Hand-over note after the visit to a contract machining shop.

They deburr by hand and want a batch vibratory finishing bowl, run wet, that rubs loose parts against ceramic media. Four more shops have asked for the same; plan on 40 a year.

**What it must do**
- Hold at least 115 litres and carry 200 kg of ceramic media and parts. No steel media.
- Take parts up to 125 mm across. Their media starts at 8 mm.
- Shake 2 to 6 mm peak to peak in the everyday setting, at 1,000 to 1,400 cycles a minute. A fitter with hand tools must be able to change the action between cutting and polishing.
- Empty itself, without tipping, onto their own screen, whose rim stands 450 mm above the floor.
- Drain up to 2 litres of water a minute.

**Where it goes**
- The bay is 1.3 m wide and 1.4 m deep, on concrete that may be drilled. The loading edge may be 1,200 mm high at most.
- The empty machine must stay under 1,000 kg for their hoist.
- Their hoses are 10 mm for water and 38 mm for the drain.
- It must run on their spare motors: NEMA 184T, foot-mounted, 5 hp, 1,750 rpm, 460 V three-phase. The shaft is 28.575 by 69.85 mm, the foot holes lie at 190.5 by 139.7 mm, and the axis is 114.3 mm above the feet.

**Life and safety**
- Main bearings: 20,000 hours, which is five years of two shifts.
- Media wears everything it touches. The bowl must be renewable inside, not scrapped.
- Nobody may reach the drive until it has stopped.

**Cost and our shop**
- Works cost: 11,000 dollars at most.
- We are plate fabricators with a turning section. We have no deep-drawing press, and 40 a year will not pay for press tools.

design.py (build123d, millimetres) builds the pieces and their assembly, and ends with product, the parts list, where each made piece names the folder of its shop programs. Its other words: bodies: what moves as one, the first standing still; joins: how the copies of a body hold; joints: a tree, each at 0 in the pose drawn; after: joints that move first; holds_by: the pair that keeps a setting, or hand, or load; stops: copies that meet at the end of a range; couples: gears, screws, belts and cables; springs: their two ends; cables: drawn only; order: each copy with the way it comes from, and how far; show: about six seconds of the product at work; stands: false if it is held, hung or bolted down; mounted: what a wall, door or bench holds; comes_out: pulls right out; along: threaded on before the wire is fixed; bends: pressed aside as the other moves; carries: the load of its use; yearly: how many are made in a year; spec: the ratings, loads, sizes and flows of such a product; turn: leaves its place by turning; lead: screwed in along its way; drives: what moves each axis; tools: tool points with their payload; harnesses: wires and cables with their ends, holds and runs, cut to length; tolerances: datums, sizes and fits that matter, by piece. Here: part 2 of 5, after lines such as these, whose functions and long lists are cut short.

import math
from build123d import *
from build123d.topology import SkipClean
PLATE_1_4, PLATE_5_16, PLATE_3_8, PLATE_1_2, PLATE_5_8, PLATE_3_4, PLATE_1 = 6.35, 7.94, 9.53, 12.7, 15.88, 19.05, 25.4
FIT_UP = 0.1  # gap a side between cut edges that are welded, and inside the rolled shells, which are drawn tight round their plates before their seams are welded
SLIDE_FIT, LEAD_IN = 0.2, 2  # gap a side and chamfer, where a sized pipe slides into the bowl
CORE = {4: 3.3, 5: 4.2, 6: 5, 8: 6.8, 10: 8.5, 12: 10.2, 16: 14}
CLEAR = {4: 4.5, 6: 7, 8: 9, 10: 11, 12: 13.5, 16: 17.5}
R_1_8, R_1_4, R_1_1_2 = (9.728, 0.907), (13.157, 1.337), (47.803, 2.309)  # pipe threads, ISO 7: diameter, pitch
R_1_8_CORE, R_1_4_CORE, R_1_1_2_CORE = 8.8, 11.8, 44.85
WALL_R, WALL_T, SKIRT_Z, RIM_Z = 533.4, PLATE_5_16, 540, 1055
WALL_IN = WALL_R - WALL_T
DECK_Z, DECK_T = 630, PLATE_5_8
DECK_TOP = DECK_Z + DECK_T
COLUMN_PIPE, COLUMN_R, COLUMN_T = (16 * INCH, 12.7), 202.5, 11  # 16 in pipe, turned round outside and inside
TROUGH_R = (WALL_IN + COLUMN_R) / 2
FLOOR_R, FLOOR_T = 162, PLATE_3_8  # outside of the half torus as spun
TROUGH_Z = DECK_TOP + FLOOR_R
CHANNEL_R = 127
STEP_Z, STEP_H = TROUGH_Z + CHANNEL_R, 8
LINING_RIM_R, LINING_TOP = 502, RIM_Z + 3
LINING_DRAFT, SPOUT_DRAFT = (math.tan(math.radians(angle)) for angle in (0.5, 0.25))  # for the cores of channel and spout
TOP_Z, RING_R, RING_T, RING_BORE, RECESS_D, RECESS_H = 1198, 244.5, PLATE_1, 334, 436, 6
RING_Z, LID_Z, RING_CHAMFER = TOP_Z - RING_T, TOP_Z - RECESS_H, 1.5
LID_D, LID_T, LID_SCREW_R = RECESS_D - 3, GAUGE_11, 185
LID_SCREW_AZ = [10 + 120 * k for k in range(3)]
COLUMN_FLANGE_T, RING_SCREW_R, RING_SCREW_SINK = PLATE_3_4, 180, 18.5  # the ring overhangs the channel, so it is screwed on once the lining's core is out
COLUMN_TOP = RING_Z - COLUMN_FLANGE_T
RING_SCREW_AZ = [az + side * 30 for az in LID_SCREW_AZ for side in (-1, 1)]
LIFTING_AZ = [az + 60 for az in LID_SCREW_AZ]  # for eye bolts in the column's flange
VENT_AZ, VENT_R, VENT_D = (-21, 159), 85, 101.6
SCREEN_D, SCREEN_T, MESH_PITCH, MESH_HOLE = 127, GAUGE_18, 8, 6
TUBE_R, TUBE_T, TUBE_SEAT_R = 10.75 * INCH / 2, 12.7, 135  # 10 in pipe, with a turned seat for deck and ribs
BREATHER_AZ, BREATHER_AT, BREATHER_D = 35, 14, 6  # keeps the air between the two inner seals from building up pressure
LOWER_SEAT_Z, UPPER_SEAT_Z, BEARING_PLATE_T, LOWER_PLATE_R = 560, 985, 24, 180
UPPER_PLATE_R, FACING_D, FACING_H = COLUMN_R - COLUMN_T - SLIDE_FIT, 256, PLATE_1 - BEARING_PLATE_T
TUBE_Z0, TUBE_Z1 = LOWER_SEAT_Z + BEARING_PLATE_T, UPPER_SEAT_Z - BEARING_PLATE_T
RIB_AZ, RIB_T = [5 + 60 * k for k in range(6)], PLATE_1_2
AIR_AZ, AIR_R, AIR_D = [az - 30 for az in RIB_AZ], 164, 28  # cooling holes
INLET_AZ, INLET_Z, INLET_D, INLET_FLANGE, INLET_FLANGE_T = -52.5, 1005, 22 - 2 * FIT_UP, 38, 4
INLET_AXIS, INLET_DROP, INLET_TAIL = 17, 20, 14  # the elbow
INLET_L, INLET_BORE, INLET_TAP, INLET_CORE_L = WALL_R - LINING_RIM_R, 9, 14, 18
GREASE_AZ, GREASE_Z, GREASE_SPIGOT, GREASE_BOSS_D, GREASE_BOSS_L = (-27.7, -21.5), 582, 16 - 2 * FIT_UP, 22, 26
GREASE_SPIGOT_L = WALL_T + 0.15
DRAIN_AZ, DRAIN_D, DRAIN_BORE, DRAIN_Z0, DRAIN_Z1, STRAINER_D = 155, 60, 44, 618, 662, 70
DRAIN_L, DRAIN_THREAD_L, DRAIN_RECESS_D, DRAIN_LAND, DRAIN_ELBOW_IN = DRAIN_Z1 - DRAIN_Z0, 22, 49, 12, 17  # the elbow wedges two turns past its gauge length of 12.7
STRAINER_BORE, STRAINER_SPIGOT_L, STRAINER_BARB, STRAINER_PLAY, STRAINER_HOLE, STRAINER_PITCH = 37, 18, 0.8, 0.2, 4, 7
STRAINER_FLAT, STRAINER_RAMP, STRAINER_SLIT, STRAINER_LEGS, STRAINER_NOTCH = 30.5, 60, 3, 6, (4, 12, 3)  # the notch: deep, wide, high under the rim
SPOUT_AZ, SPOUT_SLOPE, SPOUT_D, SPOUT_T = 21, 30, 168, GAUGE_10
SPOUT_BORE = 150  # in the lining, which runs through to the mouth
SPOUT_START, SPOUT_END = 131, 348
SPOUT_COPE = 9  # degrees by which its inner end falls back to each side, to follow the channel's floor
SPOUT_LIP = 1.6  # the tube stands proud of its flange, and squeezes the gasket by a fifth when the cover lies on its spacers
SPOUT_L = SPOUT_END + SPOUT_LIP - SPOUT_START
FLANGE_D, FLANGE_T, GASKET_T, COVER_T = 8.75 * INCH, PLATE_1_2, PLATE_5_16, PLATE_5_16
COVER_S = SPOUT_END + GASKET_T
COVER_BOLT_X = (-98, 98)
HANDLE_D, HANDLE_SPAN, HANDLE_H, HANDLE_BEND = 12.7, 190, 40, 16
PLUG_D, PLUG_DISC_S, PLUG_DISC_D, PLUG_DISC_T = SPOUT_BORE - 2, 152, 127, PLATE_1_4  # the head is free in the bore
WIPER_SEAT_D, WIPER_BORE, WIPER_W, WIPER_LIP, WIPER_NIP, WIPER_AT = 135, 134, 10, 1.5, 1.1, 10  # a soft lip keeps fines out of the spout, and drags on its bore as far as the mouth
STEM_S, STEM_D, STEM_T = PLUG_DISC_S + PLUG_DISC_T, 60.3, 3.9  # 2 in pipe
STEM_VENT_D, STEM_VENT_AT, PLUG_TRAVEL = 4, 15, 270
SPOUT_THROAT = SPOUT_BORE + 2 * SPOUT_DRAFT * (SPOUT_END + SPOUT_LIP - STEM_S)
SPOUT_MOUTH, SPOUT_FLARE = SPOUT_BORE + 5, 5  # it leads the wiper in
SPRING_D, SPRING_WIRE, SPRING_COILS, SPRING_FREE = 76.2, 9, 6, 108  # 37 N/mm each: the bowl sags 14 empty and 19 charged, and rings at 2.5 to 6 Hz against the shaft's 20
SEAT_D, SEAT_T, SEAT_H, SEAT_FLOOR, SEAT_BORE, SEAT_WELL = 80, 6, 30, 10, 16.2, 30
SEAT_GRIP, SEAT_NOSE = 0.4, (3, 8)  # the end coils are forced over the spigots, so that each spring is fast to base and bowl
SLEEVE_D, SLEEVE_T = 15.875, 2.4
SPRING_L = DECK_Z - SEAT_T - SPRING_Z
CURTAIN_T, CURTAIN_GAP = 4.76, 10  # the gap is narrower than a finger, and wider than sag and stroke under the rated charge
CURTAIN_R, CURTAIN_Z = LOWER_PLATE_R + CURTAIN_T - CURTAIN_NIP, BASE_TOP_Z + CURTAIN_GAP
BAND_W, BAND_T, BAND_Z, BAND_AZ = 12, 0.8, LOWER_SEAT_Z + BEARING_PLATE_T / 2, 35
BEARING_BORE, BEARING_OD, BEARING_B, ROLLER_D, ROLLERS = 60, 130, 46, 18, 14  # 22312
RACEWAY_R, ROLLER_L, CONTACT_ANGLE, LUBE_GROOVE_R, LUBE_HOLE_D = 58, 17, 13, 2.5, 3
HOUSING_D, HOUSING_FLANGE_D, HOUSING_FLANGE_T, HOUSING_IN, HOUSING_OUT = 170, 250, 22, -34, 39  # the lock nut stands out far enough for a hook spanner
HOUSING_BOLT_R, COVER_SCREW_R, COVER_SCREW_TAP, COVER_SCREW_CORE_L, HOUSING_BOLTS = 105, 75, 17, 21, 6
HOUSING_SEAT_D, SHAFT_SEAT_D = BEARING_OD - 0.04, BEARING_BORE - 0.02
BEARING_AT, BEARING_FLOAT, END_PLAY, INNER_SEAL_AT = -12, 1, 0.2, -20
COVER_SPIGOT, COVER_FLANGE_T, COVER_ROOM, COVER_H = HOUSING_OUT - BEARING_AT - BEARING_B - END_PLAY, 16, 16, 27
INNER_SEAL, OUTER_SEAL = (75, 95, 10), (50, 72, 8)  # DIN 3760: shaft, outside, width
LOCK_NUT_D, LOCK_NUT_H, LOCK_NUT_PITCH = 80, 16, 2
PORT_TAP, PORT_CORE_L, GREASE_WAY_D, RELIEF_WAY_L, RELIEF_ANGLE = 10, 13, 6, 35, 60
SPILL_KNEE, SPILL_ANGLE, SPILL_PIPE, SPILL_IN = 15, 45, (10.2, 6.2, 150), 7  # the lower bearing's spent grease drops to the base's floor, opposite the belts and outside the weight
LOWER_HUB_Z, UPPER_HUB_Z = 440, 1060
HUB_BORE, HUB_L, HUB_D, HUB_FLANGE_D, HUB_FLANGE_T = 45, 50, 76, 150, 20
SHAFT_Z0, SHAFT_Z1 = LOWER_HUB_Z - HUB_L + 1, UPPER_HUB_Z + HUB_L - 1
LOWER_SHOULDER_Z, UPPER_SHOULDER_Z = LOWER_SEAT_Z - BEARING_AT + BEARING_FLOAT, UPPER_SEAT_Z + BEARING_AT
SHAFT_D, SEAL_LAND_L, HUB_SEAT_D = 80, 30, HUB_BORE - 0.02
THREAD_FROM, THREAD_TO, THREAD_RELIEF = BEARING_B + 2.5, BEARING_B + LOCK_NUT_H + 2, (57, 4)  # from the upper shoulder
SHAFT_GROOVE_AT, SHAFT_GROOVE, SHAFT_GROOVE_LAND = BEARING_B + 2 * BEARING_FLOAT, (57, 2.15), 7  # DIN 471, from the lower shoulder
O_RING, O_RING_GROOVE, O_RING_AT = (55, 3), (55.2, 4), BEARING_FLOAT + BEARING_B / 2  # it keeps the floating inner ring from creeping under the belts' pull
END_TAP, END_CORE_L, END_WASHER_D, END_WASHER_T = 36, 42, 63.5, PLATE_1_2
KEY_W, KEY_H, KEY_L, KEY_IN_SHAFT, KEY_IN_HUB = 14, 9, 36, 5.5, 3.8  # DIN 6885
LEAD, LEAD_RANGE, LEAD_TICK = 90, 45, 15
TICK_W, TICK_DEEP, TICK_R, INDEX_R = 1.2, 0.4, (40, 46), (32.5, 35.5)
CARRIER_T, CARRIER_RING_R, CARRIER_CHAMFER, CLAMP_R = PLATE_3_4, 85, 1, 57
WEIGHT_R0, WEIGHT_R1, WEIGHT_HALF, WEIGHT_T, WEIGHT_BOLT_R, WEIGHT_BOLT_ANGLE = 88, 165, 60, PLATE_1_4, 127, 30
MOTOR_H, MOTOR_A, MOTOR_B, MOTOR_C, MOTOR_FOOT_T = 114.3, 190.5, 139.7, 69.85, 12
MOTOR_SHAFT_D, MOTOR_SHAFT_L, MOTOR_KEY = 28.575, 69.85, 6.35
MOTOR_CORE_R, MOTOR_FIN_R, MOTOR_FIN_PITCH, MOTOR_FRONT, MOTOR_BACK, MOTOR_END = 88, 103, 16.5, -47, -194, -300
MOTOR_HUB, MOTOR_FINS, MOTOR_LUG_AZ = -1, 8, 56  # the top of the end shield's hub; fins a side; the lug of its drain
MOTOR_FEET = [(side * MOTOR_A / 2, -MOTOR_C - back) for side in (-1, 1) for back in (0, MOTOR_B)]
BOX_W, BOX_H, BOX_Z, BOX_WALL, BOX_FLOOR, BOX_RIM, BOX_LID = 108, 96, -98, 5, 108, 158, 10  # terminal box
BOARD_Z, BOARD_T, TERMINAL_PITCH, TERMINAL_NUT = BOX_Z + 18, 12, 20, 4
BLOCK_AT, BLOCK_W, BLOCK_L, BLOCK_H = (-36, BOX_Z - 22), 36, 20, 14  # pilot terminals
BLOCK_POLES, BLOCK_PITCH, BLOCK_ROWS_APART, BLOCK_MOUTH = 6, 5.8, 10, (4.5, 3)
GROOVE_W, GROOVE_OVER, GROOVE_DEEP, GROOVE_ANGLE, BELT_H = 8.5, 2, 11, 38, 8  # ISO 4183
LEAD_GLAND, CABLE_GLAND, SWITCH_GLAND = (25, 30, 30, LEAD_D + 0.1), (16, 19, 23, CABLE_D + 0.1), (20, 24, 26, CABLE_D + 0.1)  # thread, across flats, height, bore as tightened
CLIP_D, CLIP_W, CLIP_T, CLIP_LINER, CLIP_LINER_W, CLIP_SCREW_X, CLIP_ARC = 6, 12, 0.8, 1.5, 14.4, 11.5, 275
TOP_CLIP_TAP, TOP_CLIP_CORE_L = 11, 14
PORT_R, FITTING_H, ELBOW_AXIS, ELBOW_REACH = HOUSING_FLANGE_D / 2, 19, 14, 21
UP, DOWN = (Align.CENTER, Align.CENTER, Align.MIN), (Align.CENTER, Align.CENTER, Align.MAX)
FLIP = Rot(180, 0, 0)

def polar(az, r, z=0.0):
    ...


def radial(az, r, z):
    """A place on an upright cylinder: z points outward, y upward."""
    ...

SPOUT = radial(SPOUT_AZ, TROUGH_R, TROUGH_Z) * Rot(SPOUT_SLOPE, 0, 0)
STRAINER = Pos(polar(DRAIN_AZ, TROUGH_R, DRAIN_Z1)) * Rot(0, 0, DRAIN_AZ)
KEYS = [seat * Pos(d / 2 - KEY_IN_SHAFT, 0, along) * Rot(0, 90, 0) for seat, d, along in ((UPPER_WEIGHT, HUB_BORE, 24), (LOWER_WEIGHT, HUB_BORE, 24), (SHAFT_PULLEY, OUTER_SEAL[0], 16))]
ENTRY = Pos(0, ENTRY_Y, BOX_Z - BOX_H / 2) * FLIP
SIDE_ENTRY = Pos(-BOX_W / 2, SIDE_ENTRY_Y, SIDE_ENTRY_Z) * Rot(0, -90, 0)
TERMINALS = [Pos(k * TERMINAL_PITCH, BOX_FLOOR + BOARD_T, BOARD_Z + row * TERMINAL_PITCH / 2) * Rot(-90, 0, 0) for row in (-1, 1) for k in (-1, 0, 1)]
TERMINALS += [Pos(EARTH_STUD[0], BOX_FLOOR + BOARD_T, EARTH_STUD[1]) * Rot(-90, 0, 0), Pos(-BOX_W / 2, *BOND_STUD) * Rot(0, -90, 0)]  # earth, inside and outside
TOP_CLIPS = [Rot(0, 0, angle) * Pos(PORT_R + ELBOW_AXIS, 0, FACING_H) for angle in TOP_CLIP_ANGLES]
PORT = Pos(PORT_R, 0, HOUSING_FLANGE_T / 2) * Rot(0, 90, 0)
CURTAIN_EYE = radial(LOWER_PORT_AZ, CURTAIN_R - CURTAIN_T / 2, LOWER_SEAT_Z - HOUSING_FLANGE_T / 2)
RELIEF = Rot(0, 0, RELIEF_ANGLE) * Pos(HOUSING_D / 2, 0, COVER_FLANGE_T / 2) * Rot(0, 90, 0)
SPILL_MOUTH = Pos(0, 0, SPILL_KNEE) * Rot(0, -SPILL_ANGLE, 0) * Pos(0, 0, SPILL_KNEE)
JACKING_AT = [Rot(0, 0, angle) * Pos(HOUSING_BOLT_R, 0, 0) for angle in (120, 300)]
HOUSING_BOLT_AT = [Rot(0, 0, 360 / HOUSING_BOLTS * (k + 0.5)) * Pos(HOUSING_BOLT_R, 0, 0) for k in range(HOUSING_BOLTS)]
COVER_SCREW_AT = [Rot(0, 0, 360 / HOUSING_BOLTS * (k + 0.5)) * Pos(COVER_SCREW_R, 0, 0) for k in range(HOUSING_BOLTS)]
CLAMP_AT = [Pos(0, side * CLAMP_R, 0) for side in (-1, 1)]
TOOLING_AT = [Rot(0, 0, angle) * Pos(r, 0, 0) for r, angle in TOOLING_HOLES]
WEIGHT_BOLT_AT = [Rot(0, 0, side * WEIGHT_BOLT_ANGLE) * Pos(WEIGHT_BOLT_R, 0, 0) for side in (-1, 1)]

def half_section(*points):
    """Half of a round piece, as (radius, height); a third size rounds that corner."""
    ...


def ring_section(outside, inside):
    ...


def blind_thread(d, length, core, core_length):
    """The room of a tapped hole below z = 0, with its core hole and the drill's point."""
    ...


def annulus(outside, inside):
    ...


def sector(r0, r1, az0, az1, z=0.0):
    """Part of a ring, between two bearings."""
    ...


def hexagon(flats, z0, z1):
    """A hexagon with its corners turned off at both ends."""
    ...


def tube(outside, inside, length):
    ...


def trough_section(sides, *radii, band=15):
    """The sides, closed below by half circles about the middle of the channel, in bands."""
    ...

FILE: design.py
def column_profile():
    """Outside and inside as (radius, height), both upward. The bore is wide until just under the upper bearing plate; the channel's floor goes on over the chamfer."""
    bore, seat, length = COLUMN_R - COLUMN_T, TUBE_Z1 - DECK_TOP, COLUMN_TOP - DECK_TOP
    wide = bore + LEAD_IN / 2
    return [(COLUMN_R, 0), (COLUMN_R, length - LEAD_IN), (COLUMN_R - LEAD_IN, length)], [(wide, 0), (wide, seat - 2 * LEAD_IN), (bore, seat), (bore, length)]


def make_column():
    with BuildPart() as column:
        revolve(ring_section(*column_profile()), Axis.Z)
    return column.part


def make_column_flange():
    """No wider than the column, so that the lining's core lifts off over it"""
    with BuildPart() as flange:
        extrude(annulus(COLUMN_R, RING_BORE / 2), COLUMN_FLANGE_T)
        for d, bearings in ((8, RING_SCREW_AZ), (12, LIFTING_AZ)):
            with Locations(*[polar(az, RING_SCREW_R) for az in bearings]):
                Hole(d / 2)
    return flange.part


def tube_seat_profile():
    """As (radius, height), upward; the deck stops on its shoulder."""
    shoulder = DECK_TOP - TUBE_Z0
    return [(TUBE_SEAT_R - LEAD_IN, 0), (TUBE_SEAT_R, LEAD_IN), (TUBE_SEAT_R, shoulder), (TUBE_R, shoulder)]


def make_drive_tube():
    bore, length = TUBE_R - TUBE_T, TUBE_Z1 - TUBE_Z0
    with BuildPart() as pipe:
        revolve(half_section(*tube_seat_profile(), (TUBE_R, length), (bore, length), (bore, 0)), Axis.Z)
        with Locations(radial(BREATHER_AZ, TUBE_SEAT_R, BREATHER_AT)):
            Cylinder(BREATHER_D / 2, 3 * TUBE_T, mode=Mode.SUBTRACT)
    return pipe.part


def make_bearing_plate(upper):
    """Faced and bored after welding; the housing seats on z = 0"""
    with BuildPart() as plate:
        with BuildSketch(Plane.XY.offset(FACING_H)):
            add(annulus(UPPER_PLATE_R if upper else LOWER_PLATE_R, HOUSING_D / 2))
        extrude(amount=-PLATE_1)
        Cylinder(FACING_D / 2, FACING_H, align=UP, mode=Mode.SUBTRACT)
        with Locations(*HOUSING_BOLT_AT):
            Hole(16 / 2)
        if upper:
            with PolarLocations(AIR_R, len(AIR_AZ)):
                Hole(AIR_D / 2)
            with Locations(*[clip * Pos(CLIP_SCREW_X, 0, 0) for clip in TOP_CLIPS]):
                add(blind_thread(5, TOP_CLIP_TAP, CORE[5], TOP_CLIP_CORE_L), mode=Mode.SUBTRACT)
    return plate.part


def make_rib():
    with BuildPart() as rib:
        with BuildSketch() as outline:
            Rectangle(WALL_IN - FIT_UP - TUBE_SEAT_R, DECK_Z - TUBE_Z0, align=Align.MIN)
            chamfer(outline.vertices().group_by(Axis.Y)[-1], 10)  # over the deck's welds
        extrude(amount=RIB_T / 2, both=True)
    return rib.part


def make_column_ring():
    with BuildPart() as ring:
        extrude(annulus(RING_R, RING_BORE / 2), RING_T)
        chamfer(ring.edges().group_by(Axis.Z)[-1].sort_by(SortBy.RADIUS)[-1], RING_CHAMFER)
        with Locations((0, 0, RING_T)):
            Cylinder(RECESS_D / 2, RECESS_H, align=DOWN, mode=Mode.SUBTRACT)
        with Locations(*[polar(az, LID_SCREW_R) for az in LID_SCREW_AZ]):
            Hole(6 / 2)
        with Locations(*[polar(az, RING_SCREW_R, RING_T - RECESS_H) for az in RING_SCREW_AZ]):
            CounterSinkHole(CLEAR[8] / 2, RING_SCREW_SINK / 2, counter_sink_angle=90)
    return ring.part


def make_lining():
    """Polyurethane, 90 Shore A, cast in the bowl and through its spout; z = 0 at the middle of the channel."""
    outer, inner, steel = TROUGH_R + CHANNEL_R, TROUGH_R - CHANNEL_R, FLOOR_R - FLOOR_T
    step, rim, top, edge = STEP_Z - TROUGH_Z, LINING_TOP - TROUGH_Z, RING_Z - TROUGH_Z, 2
    spout, mouth = Pos(0, 0, -TROUGH_Z) * SPOUT, SPOUT_END + SPOUT_LIP
    with BuildLine(Plane.XZ) as walls:
        Polyline((outer, 0), (outer + LINING_DRAFT * step, step - STEP_H / 2), (LINING_RIM_R - LINING_DRAFT * (rim - step), step + STEP_H / 2), (LINING_RIM_R, rim - edge),
                 (LINING_RIM_R + edge, rim), (WALL_IN - edge, rim), (WALL_IN, rim - edge), (WALL_IN, 0), (TROUGH_R + steel, 0))
        Polyline((TROUGH_R - steel, 0), (COLUMN_R, 0), (COLUMN_R, top), (inner - LINING_DRAFT * top, top), (inner, 0))
    with BuildPart() as sleeve:
        with Locations(spout * Pos(0, 0, mouth)):
            Cylinder(SPOUT_D / 2, SPOUT_L + 7, align=DOWN)
    with BuildPart() as spout_core:
        revolve(half_section((0, 0), (SPOUT_BORE / 2, 0), (SPOUT_BORE / 2, STEM_S), (SPOUT_THROAT / 2, mouth - SPOUT_FLARE), (SPOUT_MOUTH / 2, mouth), (0, mouth)), Axis.Z)
    with BuildPart() as ports:
        add(spout * spout_core.part)
        add(spout * Pos(0, 0, SPOUT_START) * make_spout())
        with Locations((0, 0, -TROUGH_Z)):
            with Locations(radial(INLET_AZ, outer, INLET_Z)):
                Cylinder(INLET_D / 2, WALL_R - outer, align=UP)
            with Locations(STRAINER):
                Cylinder(DRAIN_D / 2, CHANNEL_R)
                add(strainer_pocket(0))
    with SkipClean(), BuildPart() as lining:
        revolve(trough_section(walls, steel, CHANNEL_R), Axis.Z, clean=False)
        add(sleeve.part, clean=False)
        add(ports.part, clean=False, mode=Mode.SUBTRACT)
    return lining.part


def make_lid():
    with BuildPart() as lid:
        Cylinder(LID_D / 2, LID_T, align=UP)
        with Locations(*[polar(az, VENT_R) for az in VENT_AZ]):
            Hole(VENT_D / 2)
        with Locations(*[polar(az, LID_SCREW_R) for az in LID_SCREW_AZ]):
            Hole(CLEAR[6] / 2)
    return lid.part


def make_vent_screen():
    rows = [(k + 0.5) * MESH_PITCH for k in range(-7, 7)]
    with BuildPart() as screen:
        with BuildSketch():
            Circle(SCREEN_D / 2)
            with Locations(*[(x, y) for x in rows for y in rows if math.hypot(x, y) < VENT_D / 2]):
                Rectangle(MESH_HOLE, MESH_HOLE, mode=Mode.SUBTRACT)
        extrude(amount=SCREEN_T)
    return screen.part


# Water, drain and grease


def make_inlet_boss():
    """Runs through wall and lining; z = 0 on the wall. Port Rp1/4, ISO 7"""
    with BuildPart() as boss:
        Cylinder(INLET_FLANGE / 2, INLET_FLANGE_T, align=UP)
        chamfer(boss.edges().sort_by(Axis.Z)[-1], 1)
        Cylinder(INLET_D / 2, INLET_L, align=DOWN)
        Hole(INLET_BORE / 2)
        with Locations((0, 0, INLET_FLANGE_T)):
            add(blind_thread(R_1_4[0], INLET_TAP, R_1_4_CORE, INLET_CORE_L), mode=Mode.SUBTRACT)
    return boss.part


def hose_tail(hose, length, barbs):
    """A barbed tail from z = 0."""
    pitch = length / (barbs + 1)
    teeth = [point for k in range(1, barbs + 1) for point in ((hose / 2, k * pitch), (hose / 2 + 0.7, k * pitch))]
    with BuildPart() as tail:
        revolve(half_section((0, 0), (hose / 2, 0), *teeth, (hose / 2 - 0.1, length), (0, length)), Axis.Z)
    return tail.part


def make_inlet_elbow():
    """Square elbow, R1/4, its tail for a 10 hose toward -y."""
    body, axis, drop, neck = 16, INLET_AXIS, INLET_DROP, 1
    downward = Pos(0, 0, axis) * Rot(90, 0, 0)
    with BuildPart() as elbow:
        with Locations((0, body / 2, axis + body / 2)):
            Box(body, drop + body / 2, body, align=(Align.CENTER, Align.MAX, Align.MAX))
            Box(body, body, axis + body / 2 - neck, align=(Align.CENTER, Align.MAX, Align.MAX))
        fillet(elbow.edges(), 1.2)
        Cylinder(R_1_4[0] / 2, 2 * 10)
        with Locations(downward * Pos(0, 0, drop)):
            add(hose_tail(10, INLET_TAIL, 3))
        with Locations((0, 0, axis + 4)):
            Cylinder(8 / 2, 40, align=DOWN, mode=Mode.SUBTRACT)
        with Locations(downward):
            Cylinder(7 / 2, 50, align=UP, mode=Mode.SUBTRACT)
    return elbow.part


def make_drain_coupling():
    """Port Rp1 1/2, ISO 7, below, in which the elbow's taper seals; the strainer snaps in behind the land above"""
    port, recess, bore, land = R_1_1_2[0] / 2, DRAIN_RECESS_D / 2, DRAIN_BORE / 2, DRAIN_L - DRAIN_LAND
    with BuildPart() as coupling:
        revolve(half_section((port + 0.5, 0), (DRAIN_D / 2, 0), (DRAIN_D / 2, DRAIN_L), (bore + 1, DRAIN_L), (bore, DRAIN_L - 2), (bore, land), (recess, land), (recess, DRAIN_THREAD_L),
                             (port, DRAIN_THREAD_L), (port, 0.5)), Axis.Z)
    return coupling.part


def strainer_pocket(play):
    """The strainer's place in the lining, less the play; the flat toward -x lets it in one way only."""
    with BuildPart() as pocket:
        Cylinder(STRAINER_D / 2 - play, CHANNEL_R / 4, align=UP)
        split(bisect_by=Plane.YZ.offset(play - STRAINER_FLAT))
    return pocket.part


def make_strainer():
    """Follows the channel's floor, and snaps in on springy legs; z = 0 on the coupling"""
    bore, spigot, barb, rim = STRAINER_BORE / 2, DRAIN_BORE / 2 - STRAINER_PLAY, DRAIN_BORE / 2 + STRAINER_BARB, STRAINER_D / 2 - STRAINER_PLAY
    slope, (deep, wide, high) = math.tan(math.radians(STRAINER_RAMP)), STRAINER_NOTCH
    root, crest = STRAINER_PLAY / slope - DRAIN_LAND, -STRAINER_BARB / slope - DRAIN_LAND
    with BuildPart() as strainer:
        add(strainer_pocket(STRAINER_PLAY))
        revolve(half_section((bore, 0), (bore, -STRAINER_SPIGOT_L), (spigot - 1, -STRAINER_SPIGOT_L), (barb, crest - 1), (barb, crest), (spigot, root), (spigot, 0)), Axis.Z)
        Cylinder(bore, 10, align=UP, mode=Mode.SUBTRACT)
        with PolarLocations(bore, STRAINER_LEGS):
            Box(bore, STRAINER_SLIT, STRAINER_SPIGOT_L, align=DOWN, mode=Mode.SUBTRACT)
        with Locations((rim, 0, 0)):  # a screwdriver or hook goes down the notch and under the rim
            Box(2 * deep, wide, CHANNEL_R, align=UP, mode=Mode.SUBTRACT)
            Box(5 * deep, wide, high, align=UP, mode=Mode.SUBTRACT)
        with Locations((0, TROUGH_R, TROUGH_Z - DRAIN_Z1)):
            Torus(TROUGH_R, CHANNEL_R, mode=Mode.SUBTRACT)
        Hole(STRAINER_HOLE / 2)
        for ring in (1, 2):
            with PolarLocations(STRAINER_PITCH * ring, 6 * ring):
                Hole(STRAINER_HOLE / 2)
    return strainer.part


def make_drain_elbow():
    """45 degree elbow, taper thread R1 1/2, its tail for a 38 hose toward -y"""
    knee = Pos(0, 0, -26)
    slant = knee * Rot(135, 0, 0)
    with BuildPart() as elbow:
        revolve(half_section((0, -26), (21, -26), (21, -5), (R_1_1_2[0] / 2, -5), (R_1_1_2[0] / 2, DRAIN_ELBOW_IN - 1), (23, DRAIN_ELBOW_IN), (0, DRAIN_ELBOW_IN)), Axis.Z)
        add(hexagon(50, -13, -3))
        with Locations(knee):
            Sphere(22)
        with Locations(slant):
            add(hose_tail(38, 60, 4))
            Cylinder(31 / 2, 61, align=UP, mode=Mode.SUBTRACT)
        with Locations(knee):
            Sphere(17, mode=Mode.SUBTRACT)
            Cylinder(32 / 2, 50, align=UP, mode=Mode.SUBTRACT)
    return elbow.part


def make_grease_boss():
    """Flush with the skirt at z = 0, tapped Rp1/8 through"""
    shoulder = -GREASE_SPIGOT_L
    with BuildPart() as boss:
        revolve(half_section((R_1_8[0] / 2, 0), (GREASE_SPIGOT / 2, 0), (GREASE_SPIGOT / 2, shoulder), (GREASE_BOSS_D / 2, shoulder), (GREASE_BOSS_D / 2, -GREASE_BOSS_L), (R_1_8[0] / 2, -GREASE_BOSS_L)), Axis.Z)
    return boss.part


def make_grease_nipple():
    """DIN 71412 A, R1/8."""
    with BuildPart() as nipple:
        revolve(half_section((0, -5.5), (4.3, -5.5), (R_1_8[0] / 2, -4.9), (R_1_8[0] / 2, 0), (3, 0), (3, 3), (2.45, 4.4), (2.45, 5.8), (3.25, 6.8), (3.25, 7.9), (1.6, 10.5), (0, 10.5)), Axis.Z)
        add(hexagon(11, 0, 3))
        Cylinder(1.25, 12, mode=Mode.SUBTRACT)
    return nipple.part


# Spout and plug


def make_spout():
    """Rolled, with its seam underneath."""
    with BuildPart() as spout:
        extrude(annulus(SPOUT_D / 2, SPOUT_D / 2 - SPOUT_T), SPOUT_L)
        for side in (-1, 1):
            split(bisect_by=Plane.XY.rotated((0, side * SPOUT_COPE, 0)))
    return spout.part


def make_spout_flange():
    with BuildPart() as flange:
        extrude(annulus(FLANGE_D / 2, SPOUT_D / 2 + SLIDE_FIT), FLANGE_T)
        with Locations(*[(x, 0) for x in COVER_BOLT_X]):
            Hole(10 / 2)
    return flange.part


def make_gasket():
    with BuildPart() as gasket:
        extrude(annulus(FLANGE_D / 2, SPOUT_MOUTH / 2), GASKET_T)
        with Locations(*[(x, 0) for x in COVER_BOLT_X]):
            Hole(SLEEVE_D / 2 + FIT_UP)
    return gasket.part


def make_cover_spacer():
    """Lies in the gasket, so that the nut clamps steel"""
    return tube(SLEEVE_D / 2, SLEEVE_D / 2 - SLEEVE_T, GASKET_T)


def make_spout_cover():
    with BuildPart() as cover:
        Cylinder(FLANGE_D / 2, COVER_T, align=UP)
        with Locations(*[(x, 0) for x in COVER_BOLT_X]):
            Hole(CLEAR[10] / 2)
    return cover.part


def make_cover_handle():
    half = HANDLE_SPAN / 2
    with BuildPart() as handle:
        with BuildLine(Plane.XZ) as path:
            FilletPolyline((-half, 0), (-half, HANDLE_H), (half, HANDLE_H), (half, 0), radius=HANDLE_BEND)
        with BuildSketch():
            with Locations((-half, 0)):
                Circle(HANDLE_D / 2)
        sweep(path=path.line)
    return handle.part


def make_plug_stem():
    with BuildPart() as stem:
        extrude(annulus(STEM_D / 2, STEM_D / 2 - STEM_T), COVER_S - STEM_S)
        with Locations(radial(0, STEM_D / 2, COVER_S - STEM_S - STEM_VENT_AT)):
            Cylinder(STEM_VENT_D / 2, 3 * STEM_T, mode=Mode.SUBTRACT)
    return stem.part


def make_plug_disc():
    with BuildPart() as disc:
        Cylinder(PLUG_DISC_D / 2, PLUG_DISC_T, align=UP)
    return disc.part


def make_plug_head():
    """Cast on its disc, flush with the channel; z = 0 at its back"""
    with BuildPart() as head:
        Cylinder(PLUG_D / 2, STEM_S / 2, align=DOWN)
        with Locations((SPOUT * Pos(0, 0, STEM_S)).inverse() * Pos(0, 0, TROUGH_Z)):
            add(channel_room(), mode=Mode.SUBTRACT)
        Cylinder(PLUG_DISC_D / 2, PLUG_DISC_T, align=DOWN, mode=Mode.SUBTRACT)
        with Locations((0, 0, -WIPER_AT - WIPER_W - 1)):
            add(tube(PLUG_D / 2, WIPER_SEAT_D / 2, WIPER_W + 1), mode=Mode.SUBTRACT)
    return head.part


def make_plug_wiper():
    """A U-ring, 0.7 % smaller until it is stretched into its groove, with its heel on z = 0 and its outer lip as it stands free"""
    bore, heel, tip, fork = WIPER_BORE / 2, PLUG_D / 2 - 0.5, SPOUT_BORE / 2 + WIPER_NIP, 0.3 * WIPER_W
    with BuildPart() as wiper:
        revolve(half_section((bore, 0), (heel, 0), (heel, fork), (tip, WIPER_W - 1), (tip - WIPER_LIP, WIPER_W), (heel - WIPER_LIP, fork), (bore + 2 * WIPER_LIP, fork),
                             (bore + WIPER_LIP, WIPER_W), (bore, WIPER_W)), Axis.Z)
    return wiper.part


def channel_room():
    """What the charge fills, up to the step."""
    outer, inner = TROUGH_R + CHANNEL_R, TROUGH_R - CHANNEL_R
    with BuildPart() as room:
        with BuildSketch(Plane.XZ):
            with BuildLine():
                Polyline((outer, 0), (outer, CHANNEL_R), (inner, CHANNEL_R), (inner, 0))
                ThreePointArc((inner, 0), (TROUGH_R, -CHANNEL_R), (outer, 0))
            make_face()
        revolve(axis=Axis.Z)
    return room.part


# Suspension


def make_spring():
    return tube(SPRING_D / 2, SPRING_D / 2 - SPRING_WIRE, SPRING_L)


def make_spring_seat():
    spigot, well, (taper, nose) = SPRING_D / 2 - SPRING_WIRE + SEAT_GRIP, SEAT_WELL / 2, SEAT_NOSE
    with BuildPart() as seat:
        revolve(half_section((SEAT_BORE / 2, 0), (SEAT_D / 2, 0), (SEAT_D / 2, SEAT_T), (spigot, SEAT_T), (spigot, SEAT_H - nose), (spigot - taper, SEAT_H), (well, SEAT_H), (well, SEAT_FLOOR),
                             (SEAT_BORE / 2, SEAT_FLOOR)), Axis.Z)
    return seat.part


def make_seat_sleeve():
    """Takes the bolt's preload, under which the polyurethane would creep."""
    return tube(SLEEVE_D / 2, SLEEVE_D / 2 - SLEEVE_T, SEAT_FLOOR)


def make_drive_curtain():
    """Hangs from the lower bearing plate, and keeps fingers and splashes from the belts."""
    with BuildPart() as curtain:
        extrude(annulus(CURTAIN_R, CURTAIN_R - CURTAIN_T), TUBE_Z0 - CURTAIN_Z)
        with Locations(Pos(0, 0, -CURTAIN_Z) * CURTAIN_EYE):
            Cylinder(CLIP_D / 2, 3 * CURTAIN_T, mode=Mode.SUBTRACT)
    return curtain.part


def make_curtain_clamp():
    """As tightened; its worm lies toward -y."""
    r, worm_r, worm_l = CURTAIN_R, 6, 22
    with BuildPart() as clamp:
        extrude(annulus(r + BAND_T, r), BAND_W / 2, both=True)
        with Locations((0, -r, 0)):
            Box(worm_l, worm_r / 2, BAND_W + 2, align=(Align.CENTER, Align.MAX, Align.CENTER))
        with Locations(Pos(0, -r - BAND_T - worm_r, 0) * Rot(0, 90, 0)):
            Cylinder(worm_r, worm_l)
            add(hexagon(7, worm_l / 2, worm_l / 2 + 8))
    return clamp.part


# Shaft unit


def shaft_profile():
    """The outside as (radius, height), from the lower end. The upper bearing is clamped by a nut, M60 x 2; the lower one floats."""
    seal, seat, land, fit, crest = INNER_SEAL[0] / 2, SHAFT_SEAT_D / 2, OUTER_SEAL[0] / 2, HUB_SEAT_D / 2, BEARING_BORE / 2
    neck, run_out, groove, groove_end = THREAD_RELIEF[0] / 2, THREAD_FROM - THREAD_RELIEF[1], SHAFT_GROOVE[0] / 2, SHAFT_GROOVE_AT + SHAFT_GROOVE[1]
    threaded = [(seat, run_out), (neck, run_out, 0.8), (neck, THREAD_FROM, 0.8), (crest, THREAD_FROM), (crest, THREAD_TO - 1.5), (neck, THREAD_TO), (land, THREAD_TO, 2)]
    step = groove_end + SHAFT_GROOVE_LAND
    near, far, floor = O_RING_AT - O_RING_GROOVE[1] / 2, O_RING_AT + O_RING_GROOVE[1] / 2, O_RING_GROOVE[0] / 2
    grooved = [(seat, near), (floor, near, 0.5), (floor, far, 0.5), (seat, far),
               (seat, SHAFT_GROOVE_AT), (groove, SHAFT_GROOVE_AT), (groove, groove_end), (seat, groove_end), (seat, step - 2), (seat - 0.7, step), (land, step, 4)]

    def end(shoulder, way, holder, hub, tip):
        steps = [(SHAFT_D / 2, -SEAL_LAND_L - 5), (seal, -SEAL_LAND_L), (seal, -3), (seal - 1, 0), (seat, 0, 1.5), *holder]
        points = [(r, shoulder + way * along, *radius) for r, along, *radius in steps]
        points += [(land, hub - way * 1.5), (land - 0.5, hub), (fit, hub, 0.4), (fit, tip - way), (fit - 1, tip)]
        return [(r, z - SHAFT_Z0, *radius) for r, z, *radius in points]

    return end(LOWER_SHOULDER_Z, -1, grooved, LOWER_HUB_Z, SHAFT_Z0)[::-1] + end(UPPER_SHOULDER_Z, 1, threaded, UPPER_HUB_Z, SHAFT_Z1)


def make_shaft():
    """z = 0 at its lower end. Keyed shaft 45 at both ends, DIN 6885."""
    length = SHAFT_Z1 - SHAFT_Z0
    with BuildPart() as shaft:
        revolve(half_section((0, 0), *shaft_profile(), (0, length)), Axis.Z)
        with Locations(FLIP, Pos(0, 0, length)):
            add(blind_thread(16, END_TAP, CORE[16], END_CORE_L), mode=Mode.SUBTRACT)
        with BuildSketch(*[Plane(Pos(0, 0, -SHAFT_Z0) * key) for key in KEYS]):
            SlotOverall(KEY_L, KEY_W)
        extrude(amount=KEY_H, mode=Mode.SUBTRACT)
    return shaft.part


def make_o_ring(bore, cord):
    with BuildPart() as ring:
        Torus((bore + cord) / 2, cord / 2)
    return ring.part


def make_shaft_circlip():
    """DIN 471, 60 x 2, in its groove."""
    inner, back, lug, lug_w, gap = SHAFT_GROOVE[0] / 2, 5.8, 7.4, 5, 6.3
    with BuildPart() as clip:
        with BuildSketch():
            with Locations((0, 0.2 * back)):
                Circle(inner + 0.8 * back)
            Rectangle(gap + 2 * lug_w, inner + 2 * lug, align=(Align.CENTER, Align.MAX))
            add(annulus(inner + lug, inner), mode=Mode.INTERSECT)
            Rectangle(gap, inner + 2 * lug, align=(Align.CENTER, Align.MAX), mode=Mode.SUBTRACT)
            with Locations(*[(side * (gap + lug_w) / 2, -inner - 0.6 * lug) for side in (-1, 1)]):
                Circle(1.25, mode=Mode.SUBTRACT)
        extrude(amount=2)
    return clip.part


def make_key():
    with BuildPart() as key:
        with BuildSketch():
            SlotOverall(KEY_L, KEY_W)
        extrude(amount=KEY_H)
        chamfer(key.edges().filter_by(Plane.XY), 0.5)
    return key.part


def housing_profile():
    """Outside and inside as (radius, height), both upward."""
    boss, flange, bore, seal = HOUSING_D / 2, HOUSING_FLANGE_D / 2, HOUSING_SEAT_D / 2, INNER_SEAL[1] / 2
    spigot, shoulder, seal_floor, neck = boss - 0.02, BEARING_OD / 2 - 7, INNER_SEAL_AT - INNER_SEAL[2], INNER_SEAL[0] / 2 + 2
    outside = [(spigot - 3, HOUSING_IN), (spigot, HOUSING_IN + 6), (spigot, 0), (flange - 1, 0), (flange, 1), (flange, HOUSING_FLANGE_T - 1), (flange - 1, HOUSING_FLANGE_T),
               (boss, HOUSING_FLANGE_T, 3), (boss, HOUSING_OUT - 1), (boss - 1, HOUSING_OUT)]
    inside = [(neck, HOUSING_IN), (neck, seal_floor), (seal, seal_floor), (seal, INNER_SEAL_AT), (seal + 0.4, INNER_SEAL_AT + 1), (shoulder, INNER_SEAL_AT + 1, 2), (shoulder, BEARING_AT),
              (bore, BEARING_AT, 1.5), (bore, HOUSING_OUT - 2), (bore + 1, HOUSING_OUT)]
    return outside, inside


def make_bearing_housing():
    """Its flange seats on z = 0; the grease port, Rp1/8, opens toward +x."""
    with BuildPart() as housing:
        revolve(ring_section(*housing_profile()), Axis.Z)
        with Locations(*HOUSING_BOLT_AT):
            Hole(CLEAR[16] / 2)
        with Locations(*JACKING_AT):  # for screws that force it out of its plate
            Hole(10 / 2)
        with Locations(*[Pos(0, 0, HOUSING_OUT) * at for at in COVER_SCREW_AT]):
            add(blind_thread(8, COVER_SCREW_TAP, CORE[8], COVER_SCREW_CORE_L), mode=Mode.SUBTRACT)
        with Locations(PORT):
            add(blind_thread(R_1_8[0], PORT_TAP, R_1_8_CORE, PORT_CORE_L), mode=Mode.SUBTRACT)
            Hole(GREASE_WAY_D / 2, PORT_R - BEARING_OD / 2 + 2)
    return housing.part


def cover_profile():
    """Outside and inside as (radius, height), both upward."""
    rim, spigot, room, seal, neck = HOUSING_D / 2, HOUSING_SEAT_D / 2 - 0.05, BEARING_OD / 2 - 8, OUTER_SEAL[1] / 2, OUTER_SEAL[0] / 2 + 2
    seal_floor = COVER_ROOM + OUTER_SEAL[2]
    outside = [(spigot - 0.5, -COVER_SPIGOT), (spigot, 0.5 - COVER_SPIGOT), (spigot, 0), (rim, 0), (rim, COVER_FLANGE_T - 1), (rim - 1, COVER_FLANGE_T), (BEARING_OD / 2, COVER_FLANGE_T, 4), (room - 5, COVER_H)]
    inside = [(room, -COVER_SPIGOT), (room, 3, 4), (room - 10, COVER_ROOM - 1, 4), (seal + 0.4, COVER_ROOM - 1), (seal, COVER_ROOM), (seal, seal_floor), (neck, seal_floor), (neck, COVER_H)]
    return outside, inside


def make_bearing_cover():
    """Seats on its housing at z = 0; spent grease leaves by the port in its rim, Rp1/8."""
    with BuildPart() as cover:
        revolve(ring_section(*cover_profile()), Axis.Z)
        with Locations(*COVER_SCREW_AT):
            Hole(CLEAR[8] / 2)
        with Locations(RELIEF):
            add(blind_thread(R_1_8[0], PORT_TAP, R_1_8_CORE, PORT_CORE_L), mode=Mode.SUBTRACT)
            Hole(GREASE_WAY_D / 2, RELIEF_WAY_L)
    return cover.part


def make_relief_valve():
    """R1/8; it seats on z = 0."""
    with BuildPart() as valve:
        revolve(shank(R_1_8[0], SPILL_IN), Axis.Z)
        add(hexagon(11, 0, 5))
        Cylinder(5 / 2, 6.5, align=UP)
        Cylinder(4 / 2, SPILL_IN, align=DOWN, mode=Mode.SUBTRACT)
    return valve.part


def make_spill_elbow():
    """45 degree street elbow, R1/8; it seats on z = 0."""
    body, bore = 7.5, SPILL_PIPE[1] / 2
    with BuildPart() as elbow:
        revolve(shank(R_1_8[0], SPILL_IN), Axis.Z)
        Cylinder(R_1_8[0] / 2 + 1, SPILL_KNEE, align=UP)
        with Locations((0, 0, SPILL_KNEE)):
            Sphere(body + 0.5)
        with Locations(SPILL_MOUTH):
            Cylinder(body, SPILL_KNEE, align=DOWN)
            Cylinder(R_1_8[0] / 2, PORT_TAP, align=DOWN, mode=Mode.SUBTRACT)
            Cylinder(bore, SPILL_KNEE, align=DOWN, mode=Mode.SUBTRACT)
        with Locations((0, 0, SPILL_KNEE)):
            Sphere(bore + 0.5, mode=Mode.SUBTRACT)
            Cylinder(bore, SPILL_KNEE + SPILL_IN, align=DOWN, mode=Mode.SUBTRACT)
    return elbow.part


def make_spill_pipe():
    """Barrel nipple, R1/8 at both ends."""
    outside, bore, length = SPILL_PIPE
    with BuildPart() as pipe:
        Cylinder(R_1_8[0] / 2, length, align=UP)
        with Locations((0, 0, PORT_TAP)):
            Cylinder(outside / 2, length - 2 * PORT_TAP, align=UP)
        Hole(bore / 2)
    return pipe.part


def make_roller_bearing_outer():
    with BuildPart() as ring:
        Cylinder(BEARING_OD / 2, BEARING_B, align=UP)
        chamfer(ring.edges().filter_by(GeomType.CIRCLE), 2.1)
        with Locations((0, 0, BEARING_B / 2)):
            Sphere(RACEWAY_R, mode=Mode.SUBTRACT)
            Torus(BEARING_OD / 2, LUBE_GROOVE_R, mode=Mode.SUBTRACT)  # grease runs round the groove, and in between the rows by three holes
            with PolarLocations(RACEWAY_R, 3):
                Cylinder(LUBE_HOLE_D / 2, BEARING_OD - 2 * RACEWAY_R, rotation=(0, 90, 0), mode=Mode.SUBTRACT)
    return ring.part


def make_roller_bearing_inner():
    """With its cage and two rows of barrel rollers."""
    bore, half, r, end = BEARING_BORE / 2, BEARING_B / 2, ROLLER_D / 2, ROLLER_L / 2
    with BuildPart() as roller:
        with BuildSketch(Plane.XZ):
            with BuildLine():
                Polyline((r - 0.7, -end), (0, -end), (0, end), (r - 0.7, end))
                ThreePointArc((r - 0.7, end), (r, 0), (r - 0.7, -end))
            make_face()
        revolve(axis=Axis.Z)
    with BuildPart() as ring:
        revolve(half_section((bore, 2.1), (bore + 2.1, 0), (bore + 7, 0), (bore + 12, half), (bore + 7, BEARING_B), (bore + 2.1, BEARING_B), (bore, BEARING_B - 2.1)), Axis.Z)
        with BuildSketch(Plane.XY.offset(half)):
            add(annulus(bore + 20, bore + 10))
        extrude(amount=3.5, both=True)
        with PolarLocations(0, ROLLERS):
            with Locations(*[Pos(0, 0, half) * Rot(0, side * CONTACT_ANGLE, 0) * Pos(RACEWAY_R - r - 0.04, 0, 0) for side in (-1, 1)]):
                add(roller.part)
    return ring.part


def make_shaft_seal(shaft, outside, width):
    """The air side lies on z = 0."""
    r, room = shaft / 2, (outside - shaft) / 2
    case = [(0.93, 0), (1, 0.1), (1, 0.9), (0.93, 1), (0.76, 1), (0.72, 0.95), (0.72, 0.28)]
    lip = [(0.3, 0.28), (0.25, 0.42), (0.4, 0.6), (0.36, 0.88), (0.3, 0.95), (0.23, 0.95), (0, 0.72), (0.2, 0.28), (0.22, 0)]
    with BuildPart() as seal:
        revolve(half_section(*[(r + a * room, b * width) for a, b in case], *[(r + a * width, b * width) for a, b in lip]), Axis.Z)
    return seal.part


def make_lock_nut():
    with BuildPart() as nut:
        Cylinder(LOCK_NUT_D / 2, LOCK_NUT_H, align=UP)
        chamfer(nut.edges().group_by(Axis.Z)[0], 3.5)
        Hole(BEARING_BORE / 2)
        with PolarLocations(LOCK_NUT_D / 2, 3, 60):
            Box(6, 7, 3 * LOCK_NUT_H, mode=Mode.SUBTRACT)
        with Locations(*[radial(90 + 120 * k, LOCK_NUT_D / 2, 10) for k in range(3)]):  # locking screws
            Cylinder(3, 2, mode=Mode.SUBTRACT)
    return nut.part

def hub_profile():
    """Outside and inside as (radius, height), both upward."""
    bore, flange, spigot = HUB_BORE / 2, HUB_FLANGE_D / 2, HUB_D / 2 - 0.04
    outside = [(flange - 1, 0), (flange, 1), (flange, HUB_FLANGE_T - 1), (flange - 1, HUB_FLANGE_T), (spigot, HUB_FLANGE_T), (spigot, HUB_L - 1), (spigot - 1, HUB_L)]
    return outside, [(bore + 0.5, 0), (bore, 0.5), (bore, HUB_L)]


def tick(radii, z):
    """A mark of the lead scale, toward -x."""
    with BuildSketch(Plane.XY.offset(z)) as mark:
        SlotCenterPoint((-sum(radii) / 2, 0), (-radii[0], 0), TICK_W)
    return mark.sketch


def make_weight_hub():
    """Seats on the shaft's shoulder at z = 0. Keyed hub 45, DIN 6885."""
    with BuildPart() as hub:
        revolve(ring_section(*hub_profile()), Axis.Z)
        Box(HUB_BORE / 2 + KEY_IN_HUB, KEY_W, HUB_L, align=(Align.MIN, Align.CENTER, Align.MIN), mode=Mode.SUBTRACT)
        with Locations(*CLAMP_AT):
            Hole(16 / 2)
        extrude(tick(INDEX_R, HUB_L), -TICK_DEEP, mode=Mode.SUBTRACT)
    return hub.part


def make_weight_carrier(adjustable):
    """Heavy toward +x. The lower one turns on its hub in two slots, against a scale."""
    with BuildPart() as carrier:
        with BuildSketch() as outline:
            Circle(CARRIER_RING_R)
            add(sector(CLAMP_R, WEIGHT_R1, 90 - WEIGHT_HALF, 90 + WEIGHT_HALF))
            fillet([v for v in outline.vertices() if abs(v.Y) > 1], 10)
            if adjustable:
                for middle in (90, 270):
                    with BuildLine(mode=Mode.PRIVATE):
                        track = CenterArc((0, 0), CLAMP_R, middle - LEAD_RANGE, 2 * LEAD_RANGE)
                    SlotArc(track, CLEAR[16], mode=Mode.SUBTRACT)
        extrude(amount=CARRIER_T)
        Hole(HUB_D / 2)
        chamfer(carrier.edges(Select.LAST).filter_by(GeomType.CIRCLE).sort_by(Axis.Z)[0], CARRIER_CHAMFER)
        with Locations(*WEIGHT_BOLT_AT, *([] if adjustable else CLAMP_AT)):
            Hole(CLEAR[16] / 2)
        with Locations(*TOOLING_AT):  # it is screwed down by these while it is bored
            Hole(CLEAR[6] / 2)
        if adjustable:
            for angle in range(-LEAD_RANGE, LEAD_RANGE + 1, LEAD_TICK):
                extrude(Rot(0, 0, angle) * tick(TICK_R, CARRIER_T), -TICK_DEEP, mode=Mode.SUBTRACT)
    return carrier.part


def make_weight_plate():
    with BuildPart() as plate:
        extrude(sector(WEIGHT_R0, WEIGHT_R1, 90 - WEIGHT_HALF, 90 + WEIGHT_HALF), WEIGHT_T)
        fillet(plate.edges().filter_by(Axis.Z), 10)
        with Locations(*WEIGHT_BOLT_AT):
            Hole(CLEAR[16] / 2)
    return plate.part


def make_end_washer():
    return tube(END_WASHER_D / 2, CLEAR[16] / 2, END_WASHER_T)


# Motor: the shaft points up, its shoulder at z = 0, the feet toward -x


def box_outline(y, out):
    """The terminal box's outline, so far outside its wall."""
    with BuildSketch(Plane.XZ.offset(-y)) as outline:
        with Locations((0, BOX_Z)):
            RectangleRounded(BOX_W + 2 * out, BOX_H + 2 * out, 12 + out)
    return outline.sketch


def make_motor_case():
    finned, fins = MOTOR_FRONT - MOTOR_BACK + 8, [(k - (MOTOR_FINS - 1) / 2) * MOTOR_FIN_PITCH for k in range(MOTOR_FINS)]
    with BuildPart() as case:
        with BuildSketch(Plane.XY.offset(MOTOR_FRONT)):  # fins, square to the four sides
            with GridLocations(MOTOR_FIN_PITCH, 0, MOTOR_FINS, 1):
                Rectangle(4, 2 * MOTOR_H)
            with GridLocations(0, MOTOR_FIN_PITCH, 1, MOTOR_FINS):
                Rectangle(2 * MOTOR_H, 4)
        extrude(amount=-finned)
        with BuildSketch(Plane.XY.offset(-MOTOR_C - MOTOR_B / 2)):  # a boss on each fin's edge
            with PolarLocations(0, 4):
                with Locations(*[(math.sqrt((MOTOR_FIN_R - 1)**2 - y**2), y) for y in fins]):
                    Circle(3.5)
        extrude(amount=5, both=True)
        revolve(half_section((0, MOTOR_FRONT), (MOTOR_CORE_R + 2, MOTOR_FRONT), (MOTOR_FIN_R - 5, MOTOR_FRONT - 10), (MOTOR_FIN_R, MOTOR_FRONT - 25), (MOTOR_FIN_R, MOTOR_BACK + 8),
                             (MOTOR_CORE_R - 2, MOTOR_BACK + 2), (0, MOTOR_BACK + 2)), Axis.Z, mode=Mode.INTERSECT)
        revolve(half_section((0, MOTOR_BACK - 40), (MOTOR_CORE_R, MOTOR_BACK - 40), (MOTOR_CORE_R, MOTOR_FRONT - 2), (96, MOTOR_FRONT - 2), (96, MOTOR_FRONT + 6), (91, MOTOR_FRONT + 8), (90, -29), (87, -28),
                             (86, -15), (83, -12), (42, -10), (38, MOTOR_HUB), (0, MOTOR_HUB)), Axis.Z)  # stator and end shields
        with Locations(radial(MOTOR_LUG_AZ, MOTOR_CORE_R, -14)):
            Box(22, 18, 20, align=DOWN)
        with Locations((0, 0, MOTOR_FRONT + 10)):
            with PolarLocations(MOTOR_FIN_R - 7, 4, 45):  # ribs for the shields' bolts
                Box(22, 16, finned + 18, align=DOWN)
        with BuildSketch(Plane.XY.offset(MOTOR_FRONT + 10)):
            with PolarLocations(MOTOR_FIN_R - 7, 4, 45):
                RegularPolygon(5, 6, major_radius=False)
        extrude(amount=5)
        with Locations((0, 0, -14)):
            with PolarLocations(60, 4, 45):
                Box(50, 12, 18)
        with Locations((MOTOR_FIN_R, 0, -MOTOR_C - MOTOR_B / 2)):  # pad for the lifting eye
            Box(20, 2 * MOTOR_FIN_PITCH - 8, 30, align=(Align.MAX, Align.CENTER, Align.CENTER))
            Cylinder(10 / 2, 2 * 14, rotation=(0, 90, 0), mode=Mode.SUBTRACT)
        with Locations((-MOTOR_H, 0, -MOTOR_C - MOTOR_B / 2)):
            with GridLocations(0, MOTOR_A - 24, 1, 2):  # feet
                Box(MOTOR_FOOT_T, 50, MOTOR_B + 34, align=(Align.MIN, Align.CENTER, Align.CENTER))
                Box(58, 36, 8, align=(Align.MIN, Align.CENTER, Align.CENTER))
            with Locations((0, -64, 12), (0, 64, 12)):
                Box(60, 12, MOTOR_B - 14, align=(Align.MIN, Align.CENTER, Align.CENTER))
        with Locations(*[Pos(-MOTOR_H, y, z) * Rot(0, 90, 0) for y, z in MOTOR_FEET]):
            Cylinder(10.4 / 2, MOTOR_FOOT_T, align=UP, mode=Mode.SUBTRACT)
        extrude(box_outline(BOX_RIM, 0), BOX_RIM - 66)
        extrude(box_outline(BOX_RIM, -BOX_WALL), BOX_RIM - BOX_FLOOR, mode=Mode.SUBTRACT)
        with Locations(TERMINALS[-2]):
            Cylinder(6, BOARD_T, align=DOWN)
        for entry, gland in ((ENTRY, LEAD_GLAND), (SIDE_ENTRY, CABLE_GLAND)):
            with Locations(entry):
                Cylinder(gland[0] / 2, 3 * BOX_WALL, mode=Mode.SUBTRACT)
        with Locations((0, 0, MOTOR_BACK / 2 - 20)):
            Cylinder(52.5, 132, mode=Mode.SUBTRACT)  # the rotor's room
        Hole(MOTOR_SHAFT_D / 2 + 0.05)
    return case.part


def make_motor_cowl():
    r = MOTOR_FIN_R + 6
    with BuildPart() as cowl:
        with Locations((0, 0, MOTOR_END)):
            Cylinder(r, MOTOR_BACK - MOTOR_END, align=UP)
        fillet(cowl.edges().sort_by(Axis.Z)[0], 22)
        offset(amount=-1.6, openings=cowl.faces().sort_by(Axis.Z)[-1])
        with BuildSketch(Plane.XY.offset(MOTOR_END)):  # air grille
            for ring in range(24, 85, 12):
                add(annulus(ring + 3, ring - 4))
            with PolarLocations(0, 3):
                Rectangle(2 * r, 8, mode=Mode.SUBTRACT)
        extrude(amount=3, mode=Mode.SUBTRACT)
        with BuildSketch(*[Plane(radial(45 + 90 * k, r - 0.5, MOTOR_BACK - 9)) for k in range(4)]):  # its screws
            RegularPolygon(5, 6, major_radius=False)
        extrude(amount=4.5)
    return cowl.part


def make_terminal_box_lid():
    with BuildPart() as lid:
        extrude(box_outline(BOX_RIM, 2), -BOX_LID)
        fillet(lid.edges().group_by(Axis.Y)[-1], 4)
        extrude(box_outline(BOX_RIM, -BOX_WALL), 3 - BOX_LID, mode=Mode.SUBTRACT)
        with BuildSketch(Plane.XZ.offset(-BOX_RIM - BOX_LID)):  # its screws
            with Locations((0, BOX_Z)):
                with GridLocations(BOX_W - 18, BOX_H - 18, 2, 2):
                    RegularPolygon(4, 6, major_radius=False)
        extrude(amount=3)
    return lid.part


def make_terminal_board():
    with BuildPart() as board:
        with BuildSketch(Plane.XZ.offset(-BOX_FLOOR)):
            with Locations((0, BOARD_Z)):
                RectangleRounded(3 * TERMINAL_PITCH + 4, 2 * TERMINAL_PITCH, 4)
        extrude(amount=-BOARD_T)
    return board.part


def make_motor_pilot_terminals():
    """Spring terminals with two mouths a pole; the thermal protector lies between the first two poles."""
    with BuildPart() as block:
        Box(BLOCK_L, BLOCK_W, BLOCK_H, align=UP)
        with Locations((0, 0, BLOCK_H)):
            with GridLocations(BLOCK_ROWS_APART, BLOCK_PITCH, 2, BLOCK_POLES):
                Hole(BLOCK_MOUTH[0] / 2, BLOCK_MOUTH[1])
    return block.part


def make_terminal_stud():
    with BuildPart() as stud:
        with BuildSketch():
            RegularPolygon(4, 6, major_radius=False)
        extrude(amount=TERMINAL_NUT)
        Cylinder(5 / 2, 3 * TERMINAL_NUT, align=UP)
    return stud.part


def make_star_link():
    with BuildPart() as link:
        with BuildSketch(Plane(TERMINALS[4]).offset(TERMINAL_NUT)):
            SlotCenterToCenter(2 * TERMINAL_PITCH, 10)
            with GridLocations(TERMINAL_PITCH, 0, 3, 1):
                Circle(5.3 / 2, mode=Mode.SUBTRACT)
        extrude(amount=1)
    return link.part


def make_motor_rotor():
    with BuildPart() as rotor:
        with Locations((0, 0, MOTOR_SHAFT_L)):
            Cylinder(MOTOR_SHAFT_D / 2, MOTOR_SHAFT_L - MOTOR_END - 20, align=DOWN)
        chamfer(rotor.edges().sort_by(Axis.Z)[-1], 1)
        with Locations((MOTOR_SHAFT_D / 2 - 0.4, 0, MOTOR_SHAFT_L - 3)):
            Box(MOTOR_KEY, MOTOR_KEY, 38, align=DOWN)
        with Locations((0, 0, MOTOR_BACK / 2 - 20)):
            Cylinder(52, 131)
        with Locations((0, 0, MOTOR_END + 42)):  # fan
            Cylinder(24, 36)
            with PolarLocations(52, 7):
                Box(62, 3, 36)
    return rotor.part


# Belt drive


def groove_half(over):
    """Half the width of an SPZ groove, so far over its datum line."""
    return GROOVE_W / 2 + over * math.tan(math.radians(GROOVE_ANGLE / 2))


def bush_cone(bush):
    return bush[0] / 2, bush[0] / 2 - bush[1] * math.tan(math.radians(4))
